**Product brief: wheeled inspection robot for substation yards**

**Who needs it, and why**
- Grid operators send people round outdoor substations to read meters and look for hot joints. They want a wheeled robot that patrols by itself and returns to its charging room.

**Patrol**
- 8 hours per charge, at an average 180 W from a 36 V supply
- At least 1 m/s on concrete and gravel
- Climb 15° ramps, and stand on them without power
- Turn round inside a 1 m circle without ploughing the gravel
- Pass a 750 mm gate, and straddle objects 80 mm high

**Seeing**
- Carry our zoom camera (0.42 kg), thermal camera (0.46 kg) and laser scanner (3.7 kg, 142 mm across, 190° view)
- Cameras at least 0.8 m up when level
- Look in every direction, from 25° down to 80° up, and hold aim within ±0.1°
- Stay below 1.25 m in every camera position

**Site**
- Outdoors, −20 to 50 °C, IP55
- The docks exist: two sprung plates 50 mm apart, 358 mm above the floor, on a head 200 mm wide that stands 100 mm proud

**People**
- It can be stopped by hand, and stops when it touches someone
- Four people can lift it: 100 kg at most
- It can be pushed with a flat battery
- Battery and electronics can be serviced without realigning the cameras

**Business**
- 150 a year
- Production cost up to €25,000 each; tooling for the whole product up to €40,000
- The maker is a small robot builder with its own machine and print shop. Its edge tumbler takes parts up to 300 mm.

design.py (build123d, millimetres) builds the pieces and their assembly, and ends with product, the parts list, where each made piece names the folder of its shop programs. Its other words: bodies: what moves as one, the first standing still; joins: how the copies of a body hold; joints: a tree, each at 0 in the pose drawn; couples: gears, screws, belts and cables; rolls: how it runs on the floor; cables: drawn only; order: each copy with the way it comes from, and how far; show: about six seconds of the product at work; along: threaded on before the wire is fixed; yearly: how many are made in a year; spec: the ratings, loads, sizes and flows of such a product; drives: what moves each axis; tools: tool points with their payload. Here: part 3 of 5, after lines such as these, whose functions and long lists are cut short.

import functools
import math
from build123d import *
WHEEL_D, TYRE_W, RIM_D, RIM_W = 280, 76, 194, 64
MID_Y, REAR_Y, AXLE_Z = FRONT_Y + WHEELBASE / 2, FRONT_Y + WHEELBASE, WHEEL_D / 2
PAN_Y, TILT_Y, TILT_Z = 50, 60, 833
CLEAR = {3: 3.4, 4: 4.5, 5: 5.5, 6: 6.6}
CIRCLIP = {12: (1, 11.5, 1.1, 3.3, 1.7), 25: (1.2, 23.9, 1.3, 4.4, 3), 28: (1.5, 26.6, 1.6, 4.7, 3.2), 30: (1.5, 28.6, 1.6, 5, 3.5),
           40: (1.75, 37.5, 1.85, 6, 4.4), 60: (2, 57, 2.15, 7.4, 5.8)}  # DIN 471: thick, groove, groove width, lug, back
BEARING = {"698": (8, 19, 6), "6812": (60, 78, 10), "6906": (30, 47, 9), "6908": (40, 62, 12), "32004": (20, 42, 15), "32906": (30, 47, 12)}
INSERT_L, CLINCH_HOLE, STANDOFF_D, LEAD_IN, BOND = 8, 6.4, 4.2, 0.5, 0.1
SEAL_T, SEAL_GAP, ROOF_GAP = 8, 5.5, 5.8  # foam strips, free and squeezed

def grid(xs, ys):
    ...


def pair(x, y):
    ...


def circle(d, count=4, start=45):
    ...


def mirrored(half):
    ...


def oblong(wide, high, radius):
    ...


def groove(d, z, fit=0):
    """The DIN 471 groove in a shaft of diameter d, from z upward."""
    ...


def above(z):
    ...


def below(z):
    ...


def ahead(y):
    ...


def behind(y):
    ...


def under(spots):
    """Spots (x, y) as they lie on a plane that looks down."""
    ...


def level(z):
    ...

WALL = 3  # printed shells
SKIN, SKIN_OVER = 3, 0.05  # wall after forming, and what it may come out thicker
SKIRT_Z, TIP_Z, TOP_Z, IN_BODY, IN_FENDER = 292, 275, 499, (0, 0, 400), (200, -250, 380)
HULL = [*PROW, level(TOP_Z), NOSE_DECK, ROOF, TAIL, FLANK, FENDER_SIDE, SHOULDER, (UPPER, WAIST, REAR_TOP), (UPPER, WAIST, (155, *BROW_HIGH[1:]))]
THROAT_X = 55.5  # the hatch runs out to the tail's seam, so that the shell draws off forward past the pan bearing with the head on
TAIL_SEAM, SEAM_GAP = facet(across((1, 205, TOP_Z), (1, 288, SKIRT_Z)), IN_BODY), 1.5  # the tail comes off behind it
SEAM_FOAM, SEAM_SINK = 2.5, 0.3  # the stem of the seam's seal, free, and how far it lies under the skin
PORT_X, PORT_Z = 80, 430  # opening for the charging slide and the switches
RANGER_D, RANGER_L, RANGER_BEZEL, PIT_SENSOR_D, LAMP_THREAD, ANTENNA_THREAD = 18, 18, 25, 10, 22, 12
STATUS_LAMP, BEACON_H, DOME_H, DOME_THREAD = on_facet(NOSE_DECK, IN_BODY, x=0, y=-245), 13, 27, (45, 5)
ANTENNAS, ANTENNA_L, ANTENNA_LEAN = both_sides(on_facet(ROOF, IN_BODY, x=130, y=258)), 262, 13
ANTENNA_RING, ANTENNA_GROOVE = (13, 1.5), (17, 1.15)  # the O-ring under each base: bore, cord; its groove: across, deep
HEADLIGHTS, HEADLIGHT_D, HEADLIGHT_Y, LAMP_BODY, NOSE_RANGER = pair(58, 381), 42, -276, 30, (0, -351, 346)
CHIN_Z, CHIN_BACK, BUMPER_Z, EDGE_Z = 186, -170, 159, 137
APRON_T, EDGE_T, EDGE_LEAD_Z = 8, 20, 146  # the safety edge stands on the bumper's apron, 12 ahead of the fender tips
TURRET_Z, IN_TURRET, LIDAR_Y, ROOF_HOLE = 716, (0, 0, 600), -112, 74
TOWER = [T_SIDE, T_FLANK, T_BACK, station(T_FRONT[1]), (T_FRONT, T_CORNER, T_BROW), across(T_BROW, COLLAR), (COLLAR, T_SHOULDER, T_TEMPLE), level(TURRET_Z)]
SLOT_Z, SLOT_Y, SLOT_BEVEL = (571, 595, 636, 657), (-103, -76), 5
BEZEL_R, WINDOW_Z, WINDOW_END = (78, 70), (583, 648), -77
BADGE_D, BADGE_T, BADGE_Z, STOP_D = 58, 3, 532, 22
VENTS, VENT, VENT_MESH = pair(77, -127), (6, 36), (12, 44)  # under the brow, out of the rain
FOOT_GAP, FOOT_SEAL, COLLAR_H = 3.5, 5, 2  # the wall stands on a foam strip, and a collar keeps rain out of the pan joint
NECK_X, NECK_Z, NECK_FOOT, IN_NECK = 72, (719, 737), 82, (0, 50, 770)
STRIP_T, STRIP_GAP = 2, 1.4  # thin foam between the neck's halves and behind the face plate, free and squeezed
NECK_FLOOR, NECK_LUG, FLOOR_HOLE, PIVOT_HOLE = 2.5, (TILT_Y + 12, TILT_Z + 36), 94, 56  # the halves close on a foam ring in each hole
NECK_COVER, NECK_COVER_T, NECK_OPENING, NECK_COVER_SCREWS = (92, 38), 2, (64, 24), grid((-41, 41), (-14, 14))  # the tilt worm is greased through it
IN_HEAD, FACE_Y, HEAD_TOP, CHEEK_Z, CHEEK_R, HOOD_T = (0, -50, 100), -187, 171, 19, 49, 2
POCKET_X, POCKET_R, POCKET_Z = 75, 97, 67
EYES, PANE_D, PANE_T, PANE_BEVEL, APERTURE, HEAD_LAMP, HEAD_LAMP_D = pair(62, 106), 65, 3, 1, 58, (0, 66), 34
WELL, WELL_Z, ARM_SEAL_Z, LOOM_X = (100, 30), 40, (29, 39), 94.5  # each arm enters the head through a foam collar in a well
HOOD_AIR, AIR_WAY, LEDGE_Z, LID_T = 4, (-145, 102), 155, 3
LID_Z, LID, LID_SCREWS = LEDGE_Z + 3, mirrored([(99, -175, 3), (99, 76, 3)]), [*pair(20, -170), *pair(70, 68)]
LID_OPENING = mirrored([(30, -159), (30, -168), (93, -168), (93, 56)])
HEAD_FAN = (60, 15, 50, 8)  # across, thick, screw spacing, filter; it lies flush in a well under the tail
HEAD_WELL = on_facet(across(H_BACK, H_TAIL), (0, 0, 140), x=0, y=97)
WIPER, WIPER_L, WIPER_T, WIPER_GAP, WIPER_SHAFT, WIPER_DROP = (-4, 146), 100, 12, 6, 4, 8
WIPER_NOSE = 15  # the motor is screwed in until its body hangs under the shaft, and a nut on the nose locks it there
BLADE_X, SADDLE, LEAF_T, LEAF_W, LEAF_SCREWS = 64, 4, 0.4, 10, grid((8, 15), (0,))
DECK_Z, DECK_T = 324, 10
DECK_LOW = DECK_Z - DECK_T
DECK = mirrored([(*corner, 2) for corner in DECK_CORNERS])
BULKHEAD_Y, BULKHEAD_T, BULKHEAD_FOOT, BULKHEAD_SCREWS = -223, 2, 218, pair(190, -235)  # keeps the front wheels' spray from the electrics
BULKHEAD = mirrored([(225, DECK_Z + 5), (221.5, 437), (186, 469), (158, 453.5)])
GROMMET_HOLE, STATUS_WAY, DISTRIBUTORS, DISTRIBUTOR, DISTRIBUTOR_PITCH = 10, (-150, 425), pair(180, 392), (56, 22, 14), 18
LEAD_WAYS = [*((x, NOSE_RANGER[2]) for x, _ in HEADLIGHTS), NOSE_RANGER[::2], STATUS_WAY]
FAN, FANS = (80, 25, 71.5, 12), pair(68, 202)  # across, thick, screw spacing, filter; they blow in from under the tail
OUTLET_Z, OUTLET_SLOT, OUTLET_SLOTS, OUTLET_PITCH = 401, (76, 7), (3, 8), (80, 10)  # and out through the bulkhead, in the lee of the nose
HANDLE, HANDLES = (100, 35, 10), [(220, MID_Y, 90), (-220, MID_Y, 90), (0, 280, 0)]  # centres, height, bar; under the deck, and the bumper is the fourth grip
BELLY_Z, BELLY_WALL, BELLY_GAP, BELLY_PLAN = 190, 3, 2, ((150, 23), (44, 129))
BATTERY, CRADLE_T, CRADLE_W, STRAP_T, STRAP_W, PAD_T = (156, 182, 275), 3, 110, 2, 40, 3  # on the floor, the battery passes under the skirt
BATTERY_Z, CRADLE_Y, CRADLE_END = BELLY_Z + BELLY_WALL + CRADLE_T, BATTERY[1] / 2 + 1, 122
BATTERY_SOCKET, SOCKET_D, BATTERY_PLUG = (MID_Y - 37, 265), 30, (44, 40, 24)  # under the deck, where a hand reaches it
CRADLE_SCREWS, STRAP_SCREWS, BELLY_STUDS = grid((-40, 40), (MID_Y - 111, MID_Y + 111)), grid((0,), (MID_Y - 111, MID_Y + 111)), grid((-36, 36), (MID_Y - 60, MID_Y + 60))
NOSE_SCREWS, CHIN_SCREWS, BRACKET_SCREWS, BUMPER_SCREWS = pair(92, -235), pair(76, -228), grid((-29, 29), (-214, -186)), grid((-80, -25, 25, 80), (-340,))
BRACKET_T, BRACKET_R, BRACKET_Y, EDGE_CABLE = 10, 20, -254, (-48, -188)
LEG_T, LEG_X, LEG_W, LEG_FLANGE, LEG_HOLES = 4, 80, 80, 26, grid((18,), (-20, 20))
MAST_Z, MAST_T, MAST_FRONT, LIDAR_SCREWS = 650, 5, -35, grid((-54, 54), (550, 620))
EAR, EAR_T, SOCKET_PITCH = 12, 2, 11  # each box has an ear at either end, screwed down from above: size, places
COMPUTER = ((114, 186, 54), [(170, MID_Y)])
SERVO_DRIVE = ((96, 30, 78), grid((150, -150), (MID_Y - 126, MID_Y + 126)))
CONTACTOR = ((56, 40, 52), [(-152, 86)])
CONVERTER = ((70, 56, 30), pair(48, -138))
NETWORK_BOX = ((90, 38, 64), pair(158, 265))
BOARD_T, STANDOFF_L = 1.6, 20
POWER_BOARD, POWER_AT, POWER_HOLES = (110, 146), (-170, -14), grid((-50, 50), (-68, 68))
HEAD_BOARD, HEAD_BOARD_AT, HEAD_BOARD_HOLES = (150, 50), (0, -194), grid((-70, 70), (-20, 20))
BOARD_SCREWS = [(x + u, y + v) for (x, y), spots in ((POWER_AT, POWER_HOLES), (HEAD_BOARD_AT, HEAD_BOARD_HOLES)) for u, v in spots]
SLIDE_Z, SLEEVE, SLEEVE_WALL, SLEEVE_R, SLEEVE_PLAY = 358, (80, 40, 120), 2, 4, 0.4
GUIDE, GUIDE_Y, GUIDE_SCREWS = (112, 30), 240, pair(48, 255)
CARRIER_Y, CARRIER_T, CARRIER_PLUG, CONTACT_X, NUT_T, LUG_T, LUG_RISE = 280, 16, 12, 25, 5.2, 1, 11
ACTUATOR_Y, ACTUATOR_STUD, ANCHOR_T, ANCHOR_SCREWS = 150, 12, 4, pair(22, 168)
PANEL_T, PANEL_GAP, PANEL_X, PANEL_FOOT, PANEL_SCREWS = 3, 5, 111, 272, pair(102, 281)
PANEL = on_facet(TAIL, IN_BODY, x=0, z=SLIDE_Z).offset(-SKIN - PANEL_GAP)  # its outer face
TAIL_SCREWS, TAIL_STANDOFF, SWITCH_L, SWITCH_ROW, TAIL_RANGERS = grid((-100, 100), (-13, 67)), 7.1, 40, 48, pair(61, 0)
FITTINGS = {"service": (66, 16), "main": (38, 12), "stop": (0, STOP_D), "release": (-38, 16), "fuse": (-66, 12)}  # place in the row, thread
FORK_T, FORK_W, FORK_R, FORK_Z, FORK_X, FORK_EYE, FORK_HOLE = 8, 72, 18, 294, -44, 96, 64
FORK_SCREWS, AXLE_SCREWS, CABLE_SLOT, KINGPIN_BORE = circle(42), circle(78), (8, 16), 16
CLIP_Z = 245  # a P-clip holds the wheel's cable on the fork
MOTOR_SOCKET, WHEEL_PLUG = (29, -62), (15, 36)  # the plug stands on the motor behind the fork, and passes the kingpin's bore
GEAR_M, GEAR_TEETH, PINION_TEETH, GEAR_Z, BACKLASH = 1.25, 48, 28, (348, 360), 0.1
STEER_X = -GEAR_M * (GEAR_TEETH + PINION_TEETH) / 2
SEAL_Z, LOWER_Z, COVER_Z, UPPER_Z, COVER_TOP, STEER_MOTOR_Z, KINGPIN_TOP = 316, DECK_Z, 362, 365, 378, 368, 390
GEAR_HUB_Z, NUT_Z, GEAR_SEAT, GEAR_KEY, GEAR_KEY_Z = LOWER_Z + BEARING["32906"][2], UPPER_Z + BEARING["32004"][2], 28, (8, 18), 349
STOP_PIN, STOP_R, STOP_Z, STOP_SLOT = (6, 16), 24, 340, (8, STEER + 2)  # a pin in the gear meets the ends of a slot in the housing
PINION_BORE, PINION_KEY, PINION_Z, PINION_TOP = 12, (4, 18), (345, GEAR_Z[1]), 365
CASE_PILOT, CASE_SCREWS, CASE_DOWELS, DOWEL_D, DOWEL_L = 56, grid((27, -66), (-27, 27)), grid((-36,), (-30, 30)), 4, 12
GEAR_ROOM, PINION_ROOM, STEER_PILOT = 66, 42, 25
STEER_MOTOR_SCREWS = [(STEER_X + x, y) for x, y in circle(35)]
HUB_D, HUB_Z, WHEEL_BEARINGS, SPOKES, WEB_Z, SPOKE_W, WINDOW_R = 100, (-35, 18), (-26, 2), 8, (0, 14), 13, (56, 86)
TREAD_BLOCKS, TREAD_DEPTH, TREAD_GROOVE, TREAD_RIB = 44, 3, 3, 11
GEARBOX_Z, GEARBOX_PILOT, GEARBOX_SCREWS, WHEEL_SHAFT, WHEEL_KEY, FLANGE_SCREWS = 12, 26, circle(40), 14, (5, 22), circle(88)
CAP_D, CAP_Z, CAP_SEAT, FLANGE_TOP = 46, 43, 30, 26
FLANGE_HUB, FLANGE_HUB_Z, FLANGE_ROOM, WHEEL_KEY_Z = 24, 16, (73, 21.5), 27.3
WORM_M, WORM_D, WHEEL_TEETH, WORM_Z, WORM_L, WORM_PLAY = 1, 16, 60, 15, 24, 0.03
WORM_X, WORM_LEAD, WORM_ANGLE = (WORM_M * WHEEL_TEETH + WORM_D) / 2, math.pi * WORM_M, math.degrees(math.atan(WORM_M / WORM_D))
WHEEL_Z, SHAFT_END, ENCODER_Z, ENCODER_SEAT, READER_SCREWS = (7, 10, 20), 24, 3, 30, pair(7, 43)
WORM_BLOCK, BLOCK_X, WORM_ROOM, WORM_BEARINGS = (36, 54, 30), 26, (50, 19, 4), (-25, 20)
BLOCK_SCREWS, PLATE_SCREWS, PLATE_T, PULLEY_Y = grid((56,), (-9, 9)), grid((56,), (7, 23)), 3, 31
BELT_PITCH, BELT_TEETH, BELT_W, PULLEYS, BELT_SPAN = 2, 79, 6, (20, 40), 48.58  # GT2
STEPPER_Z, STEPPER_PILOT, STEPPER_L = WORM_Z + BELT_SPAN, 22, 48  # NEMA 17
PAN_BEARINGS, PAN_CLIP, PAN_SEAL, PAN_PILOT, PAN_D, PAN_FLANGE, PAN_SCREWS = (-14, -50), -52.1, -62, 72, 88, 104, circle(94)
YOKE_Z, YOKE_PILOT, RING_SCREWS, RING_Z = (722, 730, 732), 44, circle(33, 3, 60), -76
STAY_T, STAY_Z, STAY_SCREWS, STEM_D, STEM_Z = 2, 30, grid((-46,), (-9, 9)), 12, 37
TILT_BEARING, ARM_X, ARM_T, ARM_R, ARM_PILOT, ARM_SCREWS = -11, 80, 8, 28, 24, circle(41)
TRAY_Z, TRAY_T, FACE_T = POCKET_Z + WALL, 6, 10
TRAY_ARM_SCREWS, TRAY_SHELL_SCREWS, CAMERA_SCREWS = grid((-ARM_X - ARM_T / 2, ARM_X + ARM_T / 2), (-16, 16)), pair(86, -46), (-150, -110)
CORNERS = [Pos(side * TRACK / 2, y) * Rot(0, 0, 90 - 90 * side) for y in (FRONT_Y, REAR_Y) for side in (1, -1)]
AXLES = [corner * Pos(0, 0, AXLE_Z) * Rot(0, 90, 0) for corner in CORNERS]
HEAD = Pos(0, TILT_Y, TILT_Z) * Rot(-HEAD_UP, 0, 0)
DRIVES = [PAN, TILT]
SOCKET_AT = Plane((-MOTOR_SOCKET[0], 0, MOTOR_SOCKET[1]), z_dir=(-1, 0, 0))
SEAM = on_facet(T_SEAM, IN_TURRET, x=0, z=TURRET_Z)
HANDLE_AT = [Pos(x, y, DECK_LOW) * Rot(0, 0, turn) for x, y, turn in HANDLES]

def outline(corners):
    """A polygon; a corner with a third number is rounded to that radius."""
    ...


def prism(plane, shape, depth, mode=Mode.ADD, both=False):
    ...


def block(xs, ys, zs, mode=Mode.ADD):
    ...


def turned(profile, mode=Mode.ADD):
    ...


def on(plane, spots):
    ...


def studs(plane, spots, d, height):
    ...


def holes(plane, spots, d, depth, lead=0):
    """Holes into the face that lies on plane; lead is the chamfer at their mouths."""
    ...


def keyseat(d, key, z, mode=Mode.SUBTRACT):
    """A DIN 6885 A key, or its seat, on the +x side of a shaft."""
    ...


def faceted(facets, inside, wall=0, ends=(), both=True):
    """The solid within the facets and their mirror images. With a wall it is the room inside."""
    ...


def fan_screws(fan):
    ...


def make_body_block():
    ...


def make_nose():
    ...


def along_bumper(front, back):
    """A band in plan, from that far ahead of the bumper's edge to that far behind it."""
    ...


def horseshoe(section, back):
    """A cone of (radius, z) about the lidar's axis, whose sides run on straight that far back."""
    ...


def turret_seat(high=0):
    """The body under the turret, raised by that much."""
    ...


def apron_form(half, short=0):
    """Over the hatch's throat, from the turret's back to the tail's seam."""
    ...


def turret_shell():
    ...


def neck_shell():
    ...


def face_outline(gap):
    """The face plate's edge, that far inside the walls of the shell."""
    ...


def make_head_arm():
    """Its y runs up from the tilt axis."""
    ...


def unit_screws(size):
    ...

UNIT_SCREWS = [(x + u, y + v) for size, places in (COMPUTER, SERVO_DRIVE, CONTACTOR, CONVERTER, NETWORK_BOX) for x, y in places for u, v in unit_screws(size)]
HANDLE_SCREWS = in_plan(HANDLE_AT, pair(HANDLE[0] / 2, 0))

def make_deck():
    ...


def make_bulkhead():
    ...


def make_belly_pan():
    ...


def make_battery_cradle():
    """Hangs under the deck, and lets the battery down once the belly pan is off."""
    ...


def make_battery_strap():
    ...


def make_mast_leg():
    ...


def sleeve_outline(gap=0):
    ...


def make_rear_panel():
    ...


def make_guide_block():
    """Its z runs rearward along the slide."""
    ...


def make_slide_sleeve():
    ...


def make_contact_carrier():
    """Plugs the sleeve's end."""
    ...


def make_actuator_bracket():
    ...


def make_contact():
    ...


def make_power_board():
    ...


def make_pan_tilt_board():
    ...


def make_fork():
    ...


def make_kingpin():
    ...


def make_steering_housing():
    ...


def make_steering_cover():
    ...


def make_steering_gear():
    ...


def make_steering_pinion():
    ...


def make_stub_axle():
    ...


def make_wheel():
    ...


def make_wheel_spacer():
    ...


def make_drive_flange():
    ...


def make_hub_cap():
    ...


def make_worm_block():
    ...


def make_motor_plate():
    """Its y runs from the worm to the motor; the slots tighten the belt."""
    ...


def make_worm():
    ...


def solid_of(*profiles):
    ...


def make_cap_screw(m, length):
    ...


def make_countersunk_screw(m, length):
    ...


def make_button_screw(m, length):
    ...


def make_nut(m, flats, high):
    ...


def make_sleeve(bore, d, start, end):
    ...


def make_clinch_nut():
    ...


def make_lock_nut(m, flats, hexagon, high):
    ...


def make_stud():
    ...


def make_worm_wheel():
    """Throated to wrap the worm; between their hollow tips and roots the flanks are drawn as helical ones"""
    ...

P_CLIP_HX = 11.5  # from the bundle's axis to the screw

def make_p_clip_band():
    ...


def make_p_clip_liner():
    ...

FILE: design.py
def make_dowel(d, length):
    return solid_of([(0, 0), (d, 0, 0.1 * d), (d, length, 0.1 * d), (0, length)])


def make_kingpin_nut():
    with BuildPart() as nut:
        turned([(20, 0), (32, 0, 2), (32, 5), (28, 5), (28, 7.6, 0.6), (20, 7.6)])
        with PolarLocations(16, 4):
            Box(4, 4, 10, mode=Mode.SUBTRACT)
    return nut.part


def make_ring_lug():
    with BuildPart() as lug:
        prism(Plane.XY, mirrored([(6, -6, 5.9), (6, 6, 3), (2.5, LUG_RISE)]), LUG_T)
        studs(Plane.XY, [(0, LUG_RISE)], 5, 10)
        holes(above(10), [(0, LUG_RISE)], 2.6, 8)
        holes(above(LUG_T), [(0, 0)], 6.4, LUG_T)
    return lug.part


def make_key(d, key):
    with BuildPart() as piece:
        keyseat(d, key, 0, Mode.ADD)
    return piece.part


def make_bearing(number, outer):
    bore, d, wide = BEARING[number]
    race = bore + 0.32 * (d - bore)
    balls = [(race, 0.3 * wide), (race + 0.3 * (d - bore), 0.3 * wide), (race + 0.3 * (d - bore), 0.7 * wide), (race, 0.7 * wide)]  # the balls are drawn as one ring
    track = [(size + 0.6, z + math.copysign(0.03, z - wide / 2)) for size, z in reversed(balls)]
    return solid_of([(race + 0.6, 0), (d, 0, 0.3), (d, wide, 0.3), (race + 0.6, wide), *track] if outer else [(bore, 0, 0.3), (race, 0), *balls, (race, wide), (bore, wide, 0.3)])


def make_taper_bearing(number, outer):
    """From the cone's back face to the cup's; the rollers are drawn as one ring"""
    bore, d, wide = BEARING[number]
    if outer:
        return solid_of([(d - 3, 3), (d, 3, 0.3), (d, wide, 0.3), (d - 1.5 - wide / 2, wide)])
    return solid_of([(bore, 0, 0.3), (bore + 9, 0), (bore + 9, 3), (d - 3.06, 3), (d - 1.06 - wide / 2, wide - 1), (bore + 5, wide - 1), (bore + 5, wide), (bore, wide, 0.3)])


def make_seal(shaft, bore, wide):
    case = [(shaft + a * (bore - shaft), b * wide) for a, b in ((0.93, 0), (1, 0.1), (1, 0.9), (0.93, 1), (0.76, 1), (0.76, 0.28))]
    lip = [(shaft + a * (bore - shaft), b * wide) for a, b in ((0.3, 0.28), (0.38, 0.9), (0.2, 0.95), (0, 0.72), (0.16, 0.28), (0, 0.1), (0, 0.04), (0.2, 0))]
    return solid_of(case + lip)


def make_o_ring(bore, cord):
    with BuildPart() as ring:
        Torus((bore + cord) / 2, cord / 2)
    return ring.part


def make_circlip(d):
    thick, floor, _, lug, back = CIRCLIP[d]
    with BuildPart() as ring:
        with BuildSketch():
            with Locations((0, 0.2 * back)):
                Circle(floor / 2 + 0.8 * back)
            Rectangle(3 * lug, floor, align=(Align.CENTER, Align.MAX))
            Circle(floor / 2 + lug, mode=Mode.INTERSECT)
            Circle(floor / 2, mode=Mode.SUBTRACT)
            Rectangle(lug, floor, align=(Align.CENTER, Align.MAX), mode=Mode.SUBTRACT)
            with Locations(*pair(lug, -math.sqrt((floor / 2 + lug / 2) ** 2 - lug**2))):
                Circle(lug / 5, mode=Mode.SUBTRACT)
        extrude(amount=thick)
    return ring.part


def make_bore_circlip():
    with BuildPart() as ring:
        turned([(55, 0), (65, 0), (65, 2), (55, 2)])
        block((-6, 6), (-40, 0), (0, 2), Mode.SUBTRACT)
    return ring.part


def make_tyre():
    half, shoulder = TYRE_W / 2, AXLE_Z - 14
    with BuildPart() as tyre:
        section = [(RIM_D / 2, RIM_W / 2), (RIM_D / 2 + 5, half - 2, 4), (shoulder - 10, half, 40), (AXLE_Z, half - 1, 13)]
        revolve(Plane.XZ * outline([*section, *((r, -z, *rest) for r, z, *rest in reversed(section))]), Axis.Z)
        for z in (-TREAD_RIB, TREAD_RIB):
            turned([(WHEEL_D - 2 * TREAD_DEPTH, z - TREAD_GROOVE / 2), (WHEEL_D + 2, z - TREAD_GROOVE / 2), (WHEEL_D + 2, z + TREAD_GROOVE / 2), (WHEEL_D - 2 * TREAD_DEPTH, z + TREAD_GROOVE / 2)], Mode.SUBTRACT)
        for z, wide, stagger in ((0, 2 * TREAD_RIB, 180 / TREAD_BLOCKS), (TREAD_RIB + 15, 30, 0), (-TREAD_RIB - 15, 30, 0)):
            with Locations((0, 0, z)), PolarLocations(AXLE_Z, TREAD_BLOCKS, stagger + 90 / TREAD_BLOCKS):
                Box(2 * TREAD_DEPTH - 0.4, TREAD_GROOVE, wide, mode=Mode.SUBTRACT)
    return tyre.part


def make_wheel_motor():
    with BuildPart() as motor:
        turned([(0, -140), (50, -140, 1.5), (50, -118), (52, -118), (52, -56), (50, -56), (50, -52), (52, -52), (52, GEARBOX_Z, 0.5), (GEARBOX_PILOT - 0.04, GEARBOX_Z),
                (GEARBOX_PILOT - 0.04, GEARBOX_Z + 3, 0.3), (WHEEL_SHAFT + 0.2, GEARBOX_Z + 3), (WHEEL_SHAFT + 0.2, 2), (20.2, 2), (20.2, -4), (0, -4)])
        holes(above(GEARBOX_Z), GEARBOX_SCREWS, 5, 10)
        studs(SOCKET_AT.offset(-8), [(0, 0)], WHEEL_PLUG[0] + 1, 8)
        holes(SOCKET_AT, [(0, 0)], 12, 10)
    return motor.part


def make_wheel_plug():
    d, long = WHEEL_PLUG
    return solid_of([(0, -8), (12, -8, 0.6), (12, 0), (d, 0, 0.5), (d, 12), (d - 1, 12), (d - 1, long - 10), (8, long), (0, long)])


def make_wheel_motor_shaft():
    with BuildPart() as shaft:
        turned([(0, -3.9), (20, -3.9), (20, 1.9), (WHEEL_SHAFT, 1.9), (WHEEL_SHAFT, 39, 0.5), (0, 39)])
        keyseat(WHEEL_SHAFT, WHEEL_KEY, WHEEL_KEY_Z)
    return shaft.part


def make_steering_motor():
    with BuildPart() as motor:
        turned([(15.2, -2), (STEER_PILOT - 0.04, -2, 0.3), (STEER_PILOT - 0.04, 0), (42, 0, 0.5), (42, 46), (40, 46), (40, 48), (42, 48), (42, 84), (38, 84), (38, 98, 1.5), (0, 98), (0, 14), (15.2, 14)])
        holes(below(0), circle(35), 4, 9)
    return motor.part


def make_steering_motor_shaft():
    end = PINION_Z[0] - 3
    with BuildPart() as shaft:
        turned([(0, end), (PINION_BORE, end, 0.5), *groove(PINION_BORE, PINION_Z[0] - 1.2), (PINION_BORE, PINION_TOP), (15, PINION_TOP), (15, STEER_MOTOR_Z + 13.8), (0, STEER_MOTOR_Z + 13.8)])
        keyseat(PINION_BORE, PINION_KEY, (PINION_Z[0] + PINION_TOP) / 2)
    return shaft.part


def make_stepper():
    with BuildPart() as motor:
        prism(below(0), mirrored([(17, -21.15), (21.15, -17), (21.15, 17), (17, 21.15)]), STEPPER_L)
        studs(Plane.XY, [(0, 0)], STEPPER_PILOT, 2)
        holes(above(2), [(0, 0)], 5.2, 22)
        holes(Plane.XY, grid((-15.5, 15.5), (-15.5, 15.5)), 3, 4.5)
    return motor.part


def make_stepper_shaft():
    with BuildPart() as shaft:
        turned([(0, -19.8), (5, -19.8), (5, 24, 0.3), (0, 24)])
        block((2, 3), (-3, 3), (4, 24), Mode.SUBTRACT)
    return shaft.part


def make_pulley(teeth, bore, hub, flange, screw):
    radius = teeth * BELT_PITCH / 2 / math.pi - 0.254
    with BuildPart() as pulley:
        with BuildSketch(above(8)):
            Circle(radius)
            with PolarLocations(radius, teeth):
                Rectangle(1.5, 1.25, mode=Mode.SUBTRACT)
        extrude(amount=7)
        studs(Plane.XY, [(0, 0)], hub, 7)
        studs(Plane.XY, [(0, 0, 7), (0, 0, 15)], flange, 1)
        holes(above(16), [(0, 0)], bore, 16)
        holes(Plane.YZ.offset(hub / 2), [(0, 3.5)], screw, hub / 2)
    return pulley.part


BELT_R = [teeth * BELT_PITCH / 2 / math.pi for teeth in PULLEYS]
BELT_SLOPE = math.asin((BELT_R[0] - BELT_R[1]) / BELT_SPAN)
BELT_RUN = BELT_SPAN * math.cos(BELT_SLOPE)


def belt_point(s, out):
    """The point s along the belt, clockwise from the top of the small pulley, and that far outside the pitch line."""
    (small, large), a = BELT_R, BELT_SLOPE
    wrap = large * (math.pi - 2 * a)
    if s < BELT_RUN:
        return (small + out) * math.sin(a) + s * math.cos(a), (small + out) * math.cos(a) - s * math.sin(a)
    if s < BELT_RUN + wrap:
        turn = math.pi / 2 - a - (s - BELT_RUN) / large
        return BELT_SPAN + (large + out) * math.cos(turn), (large + out) * math.sin(turn)
    s -= BELT_RUN + wrap
    if s < BELT_RUN:
        return BELT_SPAN + (large + out) * math.sin(a) - s * math.cos(a), -(large + out) * math.cos(a) - s * math.sin(a)
    turn = a - math.pi / 2 - (s - BELT_RUN) / small
    return (small + out) * math.cos(turn), (small + out) * math.sin(turn)


def make_belt():
    tooth = ((-0.6, -0.28), (-0.3, -0.95), (0.3, -0.95), (0.6, -0.28))
    with BuildPart() as belt:
        with BuildSketch():
            top = [belt_point(s, 0.38) for s in (0, BELT_RUN)]
            Polygon(top[0], (top[0][0], -top[0][1]), (top[1][0], -top[1][1]), top[1], align=None)
            for x, radius in zip((0, BELT_SPAN), BELT_R):
                with Locations((x, 0)):
                    Circle(radius + 0.38)
            Polygon(*[belt_point((k + 0.5) * BELT_PITCH + u, out) for k in range(BELT_TEETH) for u, out in tooth][::-1], align=None, mode=Mode.SUBTRACT)
        extrude(amount=BELT_W / 2, both=True)
    return belt.part


def make_encoder_reader():
    with BuildPart() as reader:
        block((-12, 12), (24, 48), (0, 8))
        holes(above(8), [(0, 0)], 55, 8)
        holes(above(8), READER_SCREWS, CLEAR[3], 8)
    return reader.part


# Seals, pads and the wiper's lip are drawn free; what they press on squeezes the foam by a quarter to a third.
def make_belly_seal():
    with BuildPart() as seal:
        extrude(make_belly_pan().faces().sort_by(Axis.Z)[-1], amount=1.5 * BELLY_GAP)
    return seal.part


def grown(corners, by):
    return offset(outline([corner[:2] for corner in corners]), by, kind=Kind.INTERSECTION, mode=Mode.PRIVATE)


def make_deck_seal():
    with BuildPart() as seal:
        prism(above(DECK_LOW), grown(DECK, SEAL_T), DECK_T)
        prism(above(DECK_LOW), DECK, DECK_T, Mode.SUBTRACT)
        split(bisect_by=behind(BULKHEAD_Y - SEAL_T / 2))
    return seal.part


def make_bulkhead_seal():
    edge, middle = [(x, z if z > DECK_Z + 5 else DECK_LOW - 10) for x, z in BULKHEAD], ahead(BULKHEAD_Y)
    with BuildPart() as seal:
        extrude(middle * grown(edge, SEAL_T), amount=6, both=True, taper=45)  # crowned, as the shell slopes over it
        prism(middle, grown(edge, -6), 6, Mode.SUBTRACT, both=True)
        prism(middle, BULKHEAD, BULKHEAD_T / 2, Mode.SUBTRACT, both=True)
        split(bisect_by=above(DECK_Z))
    return seal.part


def make_port_seal():
    foot, top, thick = DECK_Z - SLIDE_Z, PORT_Z - SLIDE_Z, PANEL_GAP + 2
    with BuildPart() as seal:
        prism(PANEL, mirrored([(PORT_X + 10, foot), (PORT_X + 10, top + 10)]), thick)
        prism(PANEL, mirrored([(PORT_X + 2, foot), (PORT_X + 2, top + 2)]), thick, Mode.SUBTRACT)
    return seal.part


def make_tail_seal(xs):
    """A T section: the tail cover squeezes its stem in the seam, and its bar lies under the body, or the turret's apron, and the tail cover."""
    half = SEAM_GAP / 2
    with BuildPart() as seal:
        for outside, foot, start, end in ((SKIN, DECK_Z, -8, 0), (SEAM_SINK, SKIRT_Z, -half, SEAM_FOAM - half), (SKIN - 0.4, DECK_Z, 0, 8)):
            with BuildPart():
                add(faceted(HULL, IN_BODY, outside, [level(foot)]))
                split(bisect_by=TAIL_SEAM.offset(start), keep=Keep.TOP)
                split(bisect_by=TAIL_SEAM.offset(end), keep=Keep.BOTTOM)
        add([faceted(HULL, IN_BODY, SKIN + 1.8, [level(DECK_Z)]), faceted(HULL, (0, 0, SKIRT_Z), SKIN, [level(DECK_Z)])], mode=Mode.SUBTRACT)
        block(xs, (0, 400), (0, TOP_Z), Mode.INTERSECT)
    return seal.part


def make_slide_seal():
    wide, squeeze, thick = 5, 1.3, 6
    back = behind(PANEL.origin.Y - PANEL_T - thick).location * Pos(0, SLIDE_Z)
    with BuildPart() as seal:
        prism(Plane(back), sleeve_outline(wide - squeeze), 2 * thick)
        prism(Plane(back), sleeve_outline(-squeeze), 2 * thick, Mode.SUBTRACT)
        split(bisect_by=PANEL.offset(-PANEL_T), keep=Keep.BOTTOM)
    return seal.part


def lidar_window(out=0):
    """The scanner's window, one squeezed seal inside the turret's bezel."""
    return horseshoe([(r - WALL - SEAL_GAP + out, z) for r, z in zip(BEZEL_R, SLOT_Z[::3])], WINDOW_END + SEAL_T + 2 - LIDAR_Y)


def make_lidar_seal():
    with BuildPart() as seal:
        add(lidar_window(SEAL_T))
        add(lidar_window(), mode=Mode.SUBTRACT)
        with BuildSketch(Plane.YZ):
            with Locations((WINDOW_END - 75 - LIDAR_Y, sum(WINDOW_Z) / 2)):
                SlotOverall(150 + 1 + 2 * SEAL_T, WINDOW_Z[1] - WINDOW_Z[0] + 1 + 2 * SEAL_T)
                SlotOverall(150 + 1, WINDOW_Z[1] - WINDOW_Z[0] + 1, mode=Mode.SUBTRACT)
        extrude(amount=BEZEL_R[0] + 1, both=True, mode=Mode.INTERSECT)
    return seal.part


def make_foot_seal():
    """Round the turret's foot, and back along both sides of the hatch's throat."""
    with BuildPart() as seal:
        add([faceted(TOWER, IN_TURRET, 0.5, [level(450)]), apron_form(THROAT_X + FOOT_SEAL - 0.5)])
        add(turret_seat(FOOT_SEAL), mode=Mode.INTERSECT)
        add([faceted(TOWER, IN_TURRET, 0.5 + FOOT_SEAL), apron_form(THROAT_X - 0.5, -1), turret_seat()], mode=Mode.SUBTRACT)
    return seal.part


def make_seam_seal():
    """Lies on one edge of the turret's rear half and, turned round, on the other edge of the front half."""
    edge = (turret_shell() - turret_seat(FOOT_SEAL)).split(Plane.YZ.offset(-PAN_D / 2), Keep.BOTTOM).intersect(SEAM).face()  # between the other two seals
    with BuildPart() as seal:
        extrude(SEAM.to_local_coords(edge).moved(Pos(0, 0, STRIP_GAP / 2)), amount=STRIP_T, dir=(0, 0, -1))
    return seal.part


def make_lid_seal():
    with BuildPart() as seal:
        prism(above(LEDGE_Z), grown(LID_OPENING, 5), LID_Z - LEDGE_Z + 1.2)
        prism(above(LEDGE_Z), grown(LID_OPENING, 1), LID_Z - LEDGE_Z + 1.2, Mode.SUBTRACT)
    return seal.part


def make_neck_cover_seal():
    wide, high = NECK_OPENING
    with BuildPart() as seal:
        prism(above(-STRIP_GAP), oblong(wide + 8, high + 8, 8), STRIP_T)
        prism(above(-STRIP_GAP), oblong(wide + 2, high + 2, 5), STRIP_T, Mode.SUBTRACT)
    return seal.part


def make_face_seal():
    edge = [(x, min(z, LEDGE_Z)) for x, z in face_outline(0.3)]
    with BuildPart() as seal:
        prism(above(-STRIP_GAP), grown(edge, -0.3), STRIP_T)
        prism(above(-STRIP_GAP), grown(edge, -3.3), STRIP_T, Mode.SUBTRACT)
    return seal.part


def make_arm_seal(lead=0):
    low, high = ARM_SEAL_Z
    with BuildPart() as seal:
        block((POCKET_X + WALL - 1, WELL[0] + 2.5), (-WELL[1] - 1, WELL[1] + 1), ARM_SEAL_Z)
        block((ARM_X, ARM_X + ARM_T), (-ARM_R, ARM_R), ARM_SEAL_Z, Mode.SUBTRACT)
        if lead:
            holes(above(high), [(LOOM_X, 0)], lead, high - low)
    return seal.part


def make_neck_seal(which):
    """Lies on the edge of the neck's rear half, or turned round on the front half's: 0 and 2 are the sides, 1 the crown."""
    edge = neck_shell().intersect(ahead(TILT_Y)).faces().sort_by(Axis.X)[which]
    with BuildPart() as seal:
        extrude(edge.moved(Pos(0, STRIP_GAP / 2 - TILT_Y)), amount=STRIP_T, dir=(0, -1, 0))
        block((-FLOOR_HOLE / 2 - 0.5, FLOOR_HOLE / 2 + 0.5), (-5, 5), NECK_Z, Mode.SUBTRACT)  # it ends at the floor's ring
    return seal.part


def make_foam_ring(hole):
    return make_sleeve(hole - 6, hole + 2, -WALL, 0)


def make_mat(wide, high, thick):
    with BuildPart() as mat:
        prism(Plane.XY, oblong(wide, high, 4), thick)
    return mat.part


def make_fan(size):
    """Frame and rotor are drawn as one"""
    wide, thick, *_ = size
    with BuildPart() as fan:
        add(make_mat(wide, wide, thick))
        holes(above(thick), [(0, 0)], wide - 4, thick)
        holes(above(thick), fan_screws(size), CLEAR[4], thick)
        studs(Plane.XY, [(0, 0)], 0.44 * wide, thick - 1)
        with Locations((0, 0, thick / 2)), PolarLocations(0.34 * wide, 7):
            Box(0.29 * wide, 1.2, 0.8 * thick, rotation=(50, 0, 0))
    return fan.part


def make_fan_filter(size):
    """Its z runs outward; the mat lies behind the slots of a cover that clips off."""
    wide, _, _, thick = size
    with BuildPart() as guard:
        add(make_mat(wide + 4, wide + 4, thick))
        with Locations((0, 0, thick)), GridLocations(0, 7, 1, wide // 7 - 2):
            Box(wide - 4, 5.5, 4, mode=Mode.SUBTRACT)
        holes(above(thick), fan_screws(size), CLEAR[4], thick)
    return guard.part


def make_handle():
    span, high, bar = HANDLE
    with BuildPart() as handle:
        with BuildLine(Plane.XZ) as bow:
            FilletPolyline(*mirrored([(span / 2, 0), (span / 2, bar / 2 - high)]), radius=1.2 * bar)
        with BuildSketch(), Locations((span / 2, 0)):
            Circle(bar / 2)
        sweep(path=bow.line)
        holes(Plane.XY, pair(span / 2, 0), 6, 13)
    return handle.part


def make_distributor():
    with BuildPart() as box:
        add(make_mat(*DISTRIBUTOR))
        turned([(0, -10), (12, -10, 0.6), (12, 0), (0, 0)])
        studs(Plane.XZ.offset(DISTRIBUTOR[1] / 2), grid((-DISTRIBUTOR_PITCH, 0, DISTRIBUTOR_PITCH), (DISTRIBUTOR[2] / 2,)), 9, 5)  # sockets
    return box.part


def make_vent_membrane():
    with BuildPart() as membrane:
        prism(Plane.XY, oblong(*VENT_MESH, 5), 0.3)
    return membrane.part


def make_grommet(hole, plate):
    return solid_of([(3, -1.5), (hole, -1.5), (hole + 1, 0), (hole, 0), (hole, plate), (hole + 4, plate), (hole + 4, plate + 1.5, 1), (3, plate + 1.5)])


def make_bore_grommet(bore, lead):
    return solid_of([(lead, -10), (bore + 1.4, -10, 1), (bore + 1.4, 0), (bore + 5, 0), (bore + 5, 2, 0.5), (lead, 2)])


def make_panel_switch():
    return solid_of([(0, -PANEL_T - SWITCH_L), (22, -PANEL_T - SWITCH_L, 1), (22, -PANEL_T), (12, -PANEL_T), (12, 7, 0.6), (7, 7), (7, 10), (11, 10), (11, 14, 1), (0, 14)])


def make_panel_fitting(thread, behind_panel, head_d, head_l):
    """A button, socket or fuse holder: its flange lies on the panel, and a nut holds it from behind."""
    return solid_of([(0, -behind_panel), (thread - 2, -behind_panel, 0.5), (thread - 2, -14), (thread, -14, 0.5), (thread, 0), (thread + 3, 0), (thread + 3, 2, 0.5), (head_d, 2), (head_d, head_l, 1), (0, head_l)])


def make_slip_ring():
    with BuildPart() as ring:
        turned([(0, RING_Z - 8), (22, RING_Z - 8, 1), (22, RING_Z - 2.5), (40, RING_Z - 2.5), (40, RING_Z), (22, RING_Z), (22, -34), (STEM_D + 0.2, -34), (STEM_D + 0.2, -40), (16.2, -40), (16.2, -60), (0, -60)])
        holes(below(RING_Z - 2.5), RING_SCREWS, CLEAR[3], 2.5)
    return ring.part


def make_slip_ring_stem():
    return solid_of([(0, -59.9), (16, -59.9), (16, -40.1), (STEM_D, -40.1), (STEM_D, STEM_Z, 0.5), (0, STEM_Z)])


def make_lidar():
    low, high, back = TOP_Z + 1, SLOT_Z[3] + 5, MAST_FRONT - LIDAR_Y
    with BuildPart() as lidar:
        turned([(0, low), (142, low, 3), (142, SLOT_Z[0], 1), (120, SLOT_Z[0]), (120, high, 3), (0, high)])
        add(lidar_window())
        prism(above(low), mirrored([(62, 44), (62, back, 4)]), high - low)
        prism(above(low), mirrored([(68, 0), (68, back, 4)]), 62)
        holes(behind(back), LIDAR_SCREWS, 6, 10)
    return lidar.part


def make_camera(length):
    front = FACE_Y + FACE_T + 1
    with BuildPart() as camera:
        prism(ahead(front + length), mirrored([(28, TRAY_Z + TRAY_T), (28, EYES[0][1] + 30, 5)]), length - 12)
        studs(ahead(front + 12), [(0, EYES[0][1])], 58, 12)
        holes(ahead(front), [(0, EYES[0][1])], 48, 3)
        holes(below(TRAY_Z + TRAY_T), under(grid((0,), CAMERA_SCREWS)), 4, 8)
    return camera.part


def make_lamp(d):
    return solid_of([(0, -24), (LAMP_BODY, -24, 1), (LAMP_BODY, 0), (d, 0), (d, 6, 1.5), (d - 8, 6), (d - 8, 3), (0, 3)])


def make_lens(d, z, high):
    with BuildPart() as lens:
        with BuildSketch(Plane.XZ):
            with BuildLine():
                Polyline((0, z + high), (0, z), (d / 2, z), (d / 2, z + high / 3))
                TangentArc((0, z + high), (d / 2, z + high / 3), tangent=(1, 0))
            make_face()
        revolve(axis=Axis.Z)
    return lens.part


def make_ranger():
    return solid_of([(0, -RANGER_L), (RANGER_D, -RANGER_L, 1), (RANGER_D, 0), (RANGER_BEZEL, 0), (RANGER_BEZEL, 2, 1), (15, 2), (15, 1), (0, 1)])


def make_pit_sensor():
    return solid_of([(0, -10), (PIT_SENSOR_D, -10, 0.5), (PIT_SENSOR_D, 0), (12, 0), (12, 1, 0.4), (0, 1)])


def make_status_lamp():
    d, high = DOME_THREAD
    return solid_of([(0, -16), (LAMP_THREAD, -16, 1), (LAMP_THREAD, 0), (54, 0), (54, BEACON_H, 0.5), (d, BEACON_H), (d, BEACON_H + high, 0.8), (0, BEACON_H + high)])


def make_status_dome():
    with BuildPart() as dome:
        add(make_lens(52, 0, DOME_H))
        holes(below(0), [(0, 0)], DOME_THREAD[0], DOME_THREAD[1] + 3)
    return dome.part


def make_stop_button():
    return solid_of([(0, -22), (STOP_D, -22, 1), (STOP_D, 0), (30, 0), (30, 4, 1), (14, 4), (14, 0), (17, 0), (17, -2), (0, -2)])


def make_stop_button_head(d, high):
    return solid_of([(0, -2), (16.8, -2), (16.8, 0), (13.8, 0), (13.8, high - d / 4), (d, high - d / 4), (d, high - 3, 1), (d - 12, high), (0, high)])


def make_antenna_base():
    with BuildPart() as base:
        turned([(0, -12), (ANTENNA_THREAD, -12, 0.8), (ANTENNA_THREAD, 0), (18, 0), (18, 4, 1), (9, 4), (9, 14), (0, 14)])
        turned([(ANTENNA_RING[0], 0), (ANTENNA_GROOVE[0], 0), ANTENNA_GROOVE, (ANTENNA_RING[0], ANTENNA_GROOVE[1])], Mode.SUBTRACT)
        with Locations((0, 0, 14)):
            Sphere(7)
        with Locations(WHIP):
            Cylinder(4.5, 30, align=(Align.CENTER, Align.CENTER, Align.MIN))
    return base.part


def make_antenna_whip():
    return solid_of([(0, 30), (15, 30, 1), (15, 70), (13, ANTENNA_L - 90), (7, ANTENNA_L - 60), (6, ANTENNA_L - 14, 1), (0, ANTENNA_L - 14)])


def make_wiper_motor():
    """The last gear stage sets the shaft off the motor's middle."""
    with BuildPart() as motor:
        studs(below(0), [(0, WIPER_DROP)], 25, 52)
        turned([(0, 0), (12, 0), (12, WIPER_NOSE, 0.6), (0, WIPER_NOSE)])
        holes(above(WIPER_NOSE), [(0, 0)], WIPER_SHAFT + 0.2, WIPER_NOSE + 4)
    return motor.part


def make_wiper_shaft():
    top = FACE_T + WIPER_GAP + WIPER_T
    with BuildPart() as shaft:
        turned([(0, -3.8), (WIPER_SHAFT - 0.02, -3.8), (WIPER_SHAFT - 0.02, top, 0.3), (0, top)])
        block((-3, -1.5), (-3, 3), (top - WIPER_T, top), Mode.SUBTRACT)
    return shaft.part


def make_wiper_blade():
    half = WIPER_L - BLADE_X
    with BuildPart() as blade:
        prism(Plane.YZ.offset(BLADE_X), mirrored([(0.4, -0.2 - WIPER_GAP), (1, -3), (3.5, -2), (3.5, 0)]), half, both=True)
        block((BLADE_X - 5, BLADE_X + 5), (-3.5, 3.5), (0, SADDLE))
        holes(above(SADDLE), [(BLADE_X, 0)], 3, 5)
    return blade.part

def make_safety_edge():
    with BuildPart() as edge:
        prism(above(EDGE_Z), along_bumper(EDGE_T, 0), BUMPER_Z - EDGE_Z)
        fillet([e for face in edge.faces() if face.normal_at().Y < -0.9 for e in face.edges().filter_by(Plane.XY)], 5)
    return edge.part


def make_battery():
    wide, long, high = BATTERY
    with BuildPart() as battery:
        block((-wide / 2, wide / 2), (-long / 2, long / 2), (0, high))
        chamfer(battery.edges(), 5)
        studs(Plane.YZ.offset(-wide / 2 - 8), [(BATTERY_SOCKET[0] - MID_Y, BATTERY_SOCKET[1] - BATTERY_Z)], SOCKET_D, 8)  # output and charge socket
    return battery.part


def make_battery_plug():
    with BuildPart() as plug:
        add(make_mat(*BATTERY_PLUG))
        holes(below(0), [(0, 0)], SOCKET_D, 8)
    return plug.part


def make_unit(unit, fins=0):
    (long, wide, high), _ = unit
    row = max(long, wide) - 3
    with BuildPart() as box:
        prism(Plane.XY, oblong(long, wide, 3), high - 6)
        with Locations(Pos(0, 0, high - 3) * Rot(0, 0, 90 * (wide > long))):
            Box(row, 14, 6)  # a row of sockets
            for k in range(fins):
                with Locations((0, 12 + 5 * k), (0, -12 - 5 * k)):
                    Box(row - 3, 2, 6)
        with Locations(*((*spot, EAR_T / 2) for spot in unit_screws(unit[0]))):
            Box(EAR, EAR, EAR_T)
        holes(above(EAR_T), unit_screws(unit[0]), CLEAR[4], EAR_T)
    return box.part


def make_actuator():
    return solid_of([(0, -10), (ACTUATOR_STUD, -10, 0.6), (ACTUATOR_STUD, 0), (34, 0, 2), (34, 100, 2), (16, 100), (16, 114, 1), (10.2, 114), (10.2, 28), (0, 28)])


def make_actuator_rod():
    end = CARRIER_Y - ACTUATOR_Y
    with BuildPart() as rod:
        turned([(0, 28.2), (10, 28.2), (10, end, 0.5), (0, end)])
        holes(above(end), [(0, 0)], 5, 12)
    return rod.part


def make_pad():
    with BuildPart() as pad:
        Box(STRAP_W, BATTERY[1] - 30, 1.5 * PAD_T, align=(Align.CENTER, Align.CENTER, Align.MAX))
    return pad.part


# ================================================================ places
WHIP = Pos(0, 0, 14) * Rot(ANTENNA_LEAN, 0, 0)
FACE = HEAD * ahead(FACE_Y + FACE_T).location
WIPER_AT = FACE * Pos(*WIPER)
WIPER_ARM = WIPER_AT * Pos(0, 0, FACE_T + WIPER_GAP)
SLIDE = Plane((0, GUIDE_Y, SLIDE_Z), x_dir=(-1, 0, 0), z_dir=(0, 1, 0)).location
CARRIER_AT, ACTUATOR_AT = (SLIDE * Pos(0, 0, y - GUIDE_Y) for y in (CARRIER_Y, ACTUATOR_Y))
STUDS = [CARRIER_AT * Pos(x, y) * Rot(0, 180, 0) for x, y in pair(CONTACT_X, 0)]
FAN_AT = on(above(DECK_LOW - FAN[1]), FANS)
HEAD_FAN_AT = HEAD * HEAD_WELL.offset(-HEAD_FAN[3]).location * Rot(180, 0, 0)
PLUG_AT = Plane((-BATTERY[0] / 2, *BATTERY_SOCKET), x_dir=(0, -1, 0), z_dir=(-1, 0, 0)).location
DISTRIBUTOR_AT = on(ahead(BULKHEAD_Y - BULKHEAD_T / 2), DISTRIBUTORS)
LEGS = [Pos(0, PAN_Y, DECK_Z) * Rot(0, 0, turn) * Pos(LEG_X, 0) for turn in (0, 180)]
ARMS = [HEAD * Plane.YZ.offset(x).location for x in (ARM_X, -ARM_X - ARM_T)]
HEADLIGHT_AT = on(ahead(HEADLIGHT_Y), HEADLIGHTS)
PINIONS = [corner * Pos(STEER_X, 0) * Rot(0, 0, 180 / PINION_TEETH) for corner in CORNERS]
CLIPS = [corner * Plane((FORK_X - FORK_T, 0, CLIP_Z), x_dir=(0, 1, 0), z_dir=(-1, 0, 0)).location for corner in CORNERS]
FITTING_AT = {name: PANEL.location * Pos(x, SWITCH_ROW) for name, (x, _) in FITTINGS.items()}
OVER = Rot(180, 0, 0)
PLATE = Plane((0, WORM_BLOCK[1] / 2 + PLATE_T, 0), x_dir=(1, 0, 0), z_dir=(0, -1, 0)).location  # from its outer face inward
BELT = Plane((WORM_X, PULLEY_Y + 11.5, STEPPER_Z), x_dir=(0, 0, -1), z_dir=(0, 1, 0)).location


def pulley_turn(s, x, teeth):
    """The least turn that puts a pulley's groove under the belt's tooth at s."""
    u, v = belt_point(s, 0)
    return (math.degrees(math.atan2(v, u - x)) + 90 + 180 / teeth) % (360 / teeth) - 180 / teeth


STEPPER_SHAFT = Pos(WORM_X, 0, STEPPER_Z) * Rot(-90, 0, 0) * Rot(0, 0, pulley_turn((BELT_TEETH - 4.5) * BELT_PITCH, 0, PULLEYS[0]))
WORM_TURN = pulley_turn(34.5 * BELT_PITCH, BELT_SPAN, PULLEYS[1])
WORMS = [drive * Pos(WORM_X, 0, WORM_Z) * Rot(-90, 0, 0) * Rot(0, 0, WORM_TURN) for drive in DRIVES]
STEPPER_FACE = Pos(0, 0, WORM_BLOCK[1] / 2)
AT_PULLEY = Pos(0, 0, PULLEY_Y)


def lift(z):
    return Pos(0, 0, z)


def each(frames, plane, spots):
    return [frame * place for frame in frames for place in on(plane, spots)]


def standing(unit):
    return [Pos(x, y, DECK_Z) * Rot(0, 0, 180 * (x < 0)) for x, y in unit[1]]


if __name__ == "__main__":
    cap, sunk, button = (functools.cache(f) for f in (make_cap_screw, make_countersunk_screw, make_button_screw))
    ring, taper, clip, key = (functools.cache(f) for f in (make_bearing, make_taper_bearing, make_circlip, make_key))
    insert, seal35, tyre, wheel = make_sleeve(4, 5, -INSERT_L, 0), make_seal(35, 47, 7), make_tyre(), make_wheel()
    housing, cover, kingpin, gear, pinion, fork = make_steering_housing(), make_steering_cover(), make_kingpin(), make_steering_gear(), make_steering_pinion(), make_fork()
    steering_motor, steering_shaft, wheel_motor, wheel_shaft = make_steering_motor(), make_steering_motor_shaft(), make_wheel_motor(), make_wheel_motor_shaft()
    axle, spacer, flange, hub_cap, wheel_seal, dowel = make_stub_axle(), make_wheel_spacer(), make_drive_flange(), make_hub_cap(), make_seal(65, 80, 8), make_dowel(DOWEL_D, DOWEL_L)
    worm_block, motor_plate, worm, worm_wheel, belt = make_worm_block(), make_motor_plate(), make_worm(), make_worm_wheel(), make_belt()
    stepper, stepper_shaft, small_pulley, large_pulley = make_stepper(), make_stepper_shaft(), make_pulley(PULLEYS[0], 5, 16, 16, 3), make_pulley(PULLEYS[1], 8, 18, 28, 4)
    scale_ring, reader, leg, clinch_nut, body_block, arm = make_sleeve(ENCODER_SEAT + 0.1, 54, 0, 3), make_encoder_reader(), make_mast_leg(), make_clinch_nut(), make_body_block(), make_head_arm()
    servo_drive, converter, standoff, contact, nut6 = make_unit(SERVO_DRIVE, 1), make_unit(CONVERTER, 3), make_sleeve(3, STANDOFF_D, 0, STANDOFF_L), make_contact(), make_nut(6, 10, NUT_T)
    ranger, pit_sensor, headlight, headlight_lens, antenna, whip = make_ranger(), make_pit_sensor(), make_lamp(HEADLIGHT_D), make_lens(HEADLIGHT_D - 8, 3, 10), make_antenna_base(), make_antenna_whip()
    washer, band, liner, kingpin_grommet, bulkhead_back = make_sleeve(4.3, 9, 0, 0.8), make_p_clip_band(), make_p_clip_liner(), make_bore_grommet(KINGPIN_BORE, 6), behind(BULKHEAD_Y - BULKHEAD_T / 2)
    pane, nut12, nut22 = solid_of([(0, -PANE_T), (PANE_D, -PANE_T, 0.3), (PANE_D, 0, 0.3), (0, 0)]), make_nut(12, 17, 4), make_nut(22, 27, 5)
    fan, fan_filter, handle, wheel_plug, stop, nut16 = make_fan(FAN), make_fan_filter(FAN), make_handle(), make_wheel_plug(), make_stop_button(), make_nut(16, 19, 3)
    deck_under, here = below(DECK_LOW), Location()
    assembly = Compound(children=[
        here * make_deck(),  # Deck-1
        *[c * housing for c in CORNERS],  # Steering housing
        *[c * lift(LOWER_Z) * taper("32906", True) for c in CORNERS],  # Lower kingpin bearing outer ring
        *[c * lift(LOWER_Z) * taper("32906", False) for c in CORNERS],  # Lower kingpin bearing inner ring
        *[c * lift(SEAL_Z) * seal35 for c in CORNERS],  # Kingpin seal
        *[c * kingpin for c in CORNERS],  # Kingpin
        *[c * lift(GEAR_KEY_Z) * key(GEAR_SEAT, GEAR_KEY) for c in CORNERS],  # Kingpin key
        *[c * gear for c in CORNERS],  # Steering gear
        *[c * Pos(STOP_R, 0, STOP_Z + 1) * make_dowel(*STOP_PIN) for c in CORNERS],  # Stop pin
        *[c * lift(GEAR_Z[1] + 0.1) * clip(GEAR_SEAT) for c in CORNERS],  # Gear circlip
        *[p * dowel for p in each(CORNERS, above(COVER_Z - DOWEL_L / 2 - 2), CASE_DOWELS)],  # Housing dowel
        *[c * cover for c in CORNERS],  # Steering cover
        *[c * Pos(STEER_X, 0, STEER_MOTOR_Z) * steering_motor for c in CORNERS],  # Steering motor
        *[p * steering_shaft for p in PINIONS],  # Steering motor shaft
        *[p * sunk(4, 12) for p in each(CORNERS, below(COVER_Z), STEER_MOTOR_SCREWS)],  # Steering motor screw
        *[p * lift((PINION_Z[0] + PINION_TOP) / 2) * key(PINION_BORE, PINION_KEY) for p in PINIONS],  # Pinion key
        *[p * pinion for p in PINIONS],  # Steering pinion
        *[p * lift(PINION_Z[0] - 1.1) * clip(PINION_BORE) for p in PINIONS],  # Pinion circlip
        *[c * lift(NUT_Z) * OVER * taper("32004", True) for c in CORNERS],  # Upper kingpin bearing outer ring
        *[c * lift(NUT_Z) * OVER * taper("32004", False) for c in CORNERS],  # Upper kingpin bearing inner ring
        *[c * lift(NUT_Z) * make_kingpin_nut() for c in CORNERS],  # Kingpin nut
        *[p * cap(5, 60) for p in each(CORNERS, deck_under, CASE_SCREWS)],  # Housing screw
        *[c * fork for c in CORNERS],  # Fork
        *[p * sunk(6, 20) for p in each(CORNERS, below(FORK_Z - FORK_T), FORK_SCREWS)],  # Fork screw
        *[c * lift(KINGPIN_TOP) * kingpin_grommet for c in CORNERS],  # Kingpin grommet
        *[p * band for p in CLIPS],  # Cable clip
        *[p * liner for p in CLIPS],  # Cable clip liner
        *[p * Pos(P_CLIP_HX, 0, 1.8) * button(5, 8) for p in CLIPS],  # Clip screw
        *[a * axle for a in AXLES],  # Stub axle
        *[p * cap(6, 16) for p in each(AXLES, below(FORK_X - FORK_T), AXLE_SCREWS)],  # Axle screw
        *[a * wheel_motor for a in AXLES],  # Wheel motor
        *[a * wheel_shaft for a in AXLES],  # Wheel motor shaft
        *[a * SOCKET_AT.location * wheel_plug for a in AXLES],  # Wheel motor plug
        *[p * sunk(5, 16) for p in each(AXLES, above(20), GEARBOX_SCREWS)],  # Wheel motor screw
        *[a * wheel for a in AXLES],  # Wheel
        *[a * tyre for a in AXLES],  # Tyre
        *[a * lift(HUB_Z[0]) * wheel_seal for a in AXLES],  # Wheel seal
        *[a * lift(z) * ring("6812", True) for a in AXLES for z in WHEEL_BEARINGS],  # Wheel bearing outer ring
        *[a * lift(z) * ring("6812", False) for a in AXLES for z in WHEEL_BEARINGS],  # Wheel bearing inner ring
        *[a * spacer for a in AXLES],  # Wheel spacer
        *[a * lift(GEARBOX_Z + 0.1) * clip(60) for a in AXLES],  # Axle circlip
        *[a * lift(WHEEL_KEY_Z) * key(WHEEL_SHAFT, WHEEL_KEY) for a in AXLES],  # Wheel key
        *[a * flange for a in AXLES],  # Drive flange
        *[p * sunk(4, 16) for p in each(AXLES, above(FLANGE_TOP), FLANGE_SCREWS)],  # Flange screw
        *[a * hub_cap for a in AXLES],  # Hub cap
        here * make_battery_cradle(),  # Battery cradle-1
        *[p * cap(5, 12) for p in on(below(DECK_LOW - CRADLE_T), under(CRADLE_SCREWS))],  # Cradle screw
        Pos(0, MID_Y, BATTERY_Z) * make_battery(),  # Battery-1
        PLUG_AT * make_battery_plug(),  # Battery plug-1
        Pos(0, MID_Y, BATTERY_Z + BATTERY[2] + PAD_T) * make_pad(),  # Battery pad-1
        here * make_battery_strap(),  # Battery strap-1
        *[p * cap(5, 8) for p in on(above(DECK_Z + STRAP_T), STRAP_SCREWS)],  # Strap screw
        here * make_belly_pan(),  # Belly pan-1
        here * make_belly_seal(),  # Belly seal-1
        *[p * make_stud() for p in on(below(BATTERY_Z), under(BELLY_STUDS))],  # Belly stud
        *[p * washer for p in on(below(BELLY_Z), under(BELLY_STUDS))],  # Belly washer
        *[p * make_lock_nut(4, 7, 3.2, 5) for p in on(below(BELLY_Z - 0.8), under(BELLY_STUDS))],  # Belly nut
        here * make_deck_seal(),  # Deck seal-1
        *[p * handle for p in HANDLE_AT],  # Handle
        *[p * sunk(6, 20) for p in on(above(DECK_Z), HANDLE_SCREWS)],  # Handle screw
        Pos(*EDGE_CABLE, DECK_LOW) * make_grommet(GROMMET_HOLE, DECK_T),  # Deck grommet-1
        here * make_bulkhead(),  # Bulkhead-1
        here * make_bulkhead_seal(),  # Bulkhead seal-1
        *[p * cap(5, 8) for p in on(above(DECK_Z + BULKHEAD_T), BULKHEAD_SCREWS)],  # Bulkhead screw
        *[p * make_grommet(GROMMET_HOLE, BULKHEAD_T) for p in on(bulkhead_back, [(-x, z) for x, z in LEAD_WAYS])],  # Bulkhead grommet
        *[p * make_distributor() for p in DISTRIBUTOR_AT],  # Sensor distributor
        *[p * lift(-BULKHEAD_T) * OVER * nut12 for p in DISTRIBUTOR_AT],  # Distributor nut
        bulkhead_back.location * Pos(0, OUTLET_Z, BULKHEAD_T) * make_mat(250, 89, 2),  # Outlet filter-1
        *[p * fan for p in FAN_AT],  # Fan
        *[p * OVER * fan_filter for p in FAN_AT],  # Fan filter
        *[p * cap(4, 45) for p in each(FAN_AT, below(-FAN[3]), fan_screws(FAN))],  # Fan screw
        standing(COMPUTER)[0] * make_unit(COMPUTER, 9),  # Computer-1
        *[p * servo_drive for p in standing(SERVO_DRIVE)],  # Servo drive
        standing(CONTACTOR)[0] * make_unit(CONTACTOR),  # Contactor-1
        standing(CONVERTER)[0] * converter,  # Converter 24 V-1
        standing(CONVERTER)[1] * converter,  # Converter 12 V-1
        standing(NETWORK_BOX)[0] * make_unit(NETWORK_BOX, 2),  # Radio bridge-1
        standing(NETWORK_BOX)[1] * make_unit(NETWORK_BOX),  # Ethernet switch-1
        *[p * cap(4, 10) for p in on(above(DECK_Z + EAR_T), UNIT_SCREWS)],  # Unit screw
        *[p * standoff for p in on(above(DECK_LOW), BOARD_SCREWS)],  # Standoff
        Pos(*POWER_AT, DECK_LOW + STANDOFF_L) * make_power_board(),  # Power board-1
        Pos(*HEAD_BOARD_AT, DECK_LOW + STANDOFF_L) * make_pan_tilt_board(),  # Pan-tilt board-1
        *[p * cap(3, 8) for p in on(above(DECK_LOW + STANDOFF_L + BOARD_T), BOARD_SCREWS)],  # Board screw
        SLIDE * make_guide_block(),  # Guide block-1
        *[p * cap(5, 25) for p in on(deck_under, under(GUIDE_SCREWS))],  # Guide screw
        here * make_actuator_bracket(),  # Actuator bracket-1
        *[p * cap(5, 12) for p in on(above(DECK_Z + ANCHOR_T), ANCHOR_SCREWS)],  # Actuator screw
        ACTUATOR_AT * make_actuator(),  # Charging actuator-1
        ACTUATOR_AT * make_actuator_rod(),  # Charging actuator rod-1
        ACTUATOR_AT * lift(-ANCHOR_T) * OVER * nut12,  # Actuator nut-1
        CARRIER_AT * make_contact_carrier(),  # Contact carrier-1
        CARRIER_AT * lift(CARRIER_PLUG - SLEEVE[2]) * make_slide_sleeve(),  # Slide sleeve-1
        CARRIER_AT * lift(CARRIER_T) * button(5, 25),  # Carrier screw-1
        *[CARRIER_AT * Pos(x, y, CARRIER_T) * contact for x, y in pair(CONTACT_X, 0)],  # Charging contact
        *[p * lift(z) * nut6 for z in (0, NUT_T + LUG_T + 0.5) for p in STUDS],  # Contact nut
        *[p * lift(NUT_T) * make_ring_lug() for p in STUDS],  # Contact lug
        *[p * lift(NUT_T + LUG_T) * make_sleeve(6.4, 12, 0, 0.5) for p in STUDS],  # Contact washer
        here * make_rear_panel(),  # Rear panel-1
        *[p * cap(5, 12) for p in on(above(DECK_Z + PANEL_T), PANEL_SCREWS)],  # Panel screw
        *[p * make_sleeve(4, TAIL_STANDOFF, 0, PANEL_T + PANEL_GAP) for p in on(PANEL.offset(-PANEL_T - SKIN_OVER), TAIL_SCREWS)],  # Tail standoff
        here * make_port_seal(),  # Port seal-1
        here * make_slide_seal(),  # Slide seal-1
        FITTING_AT["main"] * make_panel_switch(),  # Main switch-1
        FITTING_AT["main"] * nut12,  # Main switch nut-1
        FITTING_AT["release"] * make_panel_fitting(16, SWITCH_L, 13, 4),  # Brake release button-1
        FITTING_AT["service"] * make_panel_fitting(16, 20, 18, 12),  # Service socket-1
        *[FITTING_AT[name] * lift(-PANEL_T) * OVER * nut16 for name in ("release", "service")],  # Panel nut
        FITTING_AT["fuse"] * make_panel_fitting(12, SWITCH_L, 12, 10),  # Fuse holder-1
        FITTING_AT["fuse"] * lift(-PANEL_T) * OVER * nut12,  # Fuse holder nut-1
        FITTING_AT["stop"] * stop,  # Tail emergency stop-1
        FITTING_AT["stop"] * make_stop_button_head(40, 30),  # Tail emergency stop button-1
        here * make_nose(),  # Nose-1
        *[p * insert for p in on(below(DECK_Z + BULKHEAD_T), under(NOSE_SCREWS))],  # Nose insert
        *[p * cap(4, 20) for p in on(deck_under, under(NOSE_SCREWS))],  # Nose screw
        *[p * headlight for p in HEADLIGHT_AT],  # Headlight
        *[p * headlight_lens for p in HEADLIGHT_AT],  # Headlight lens
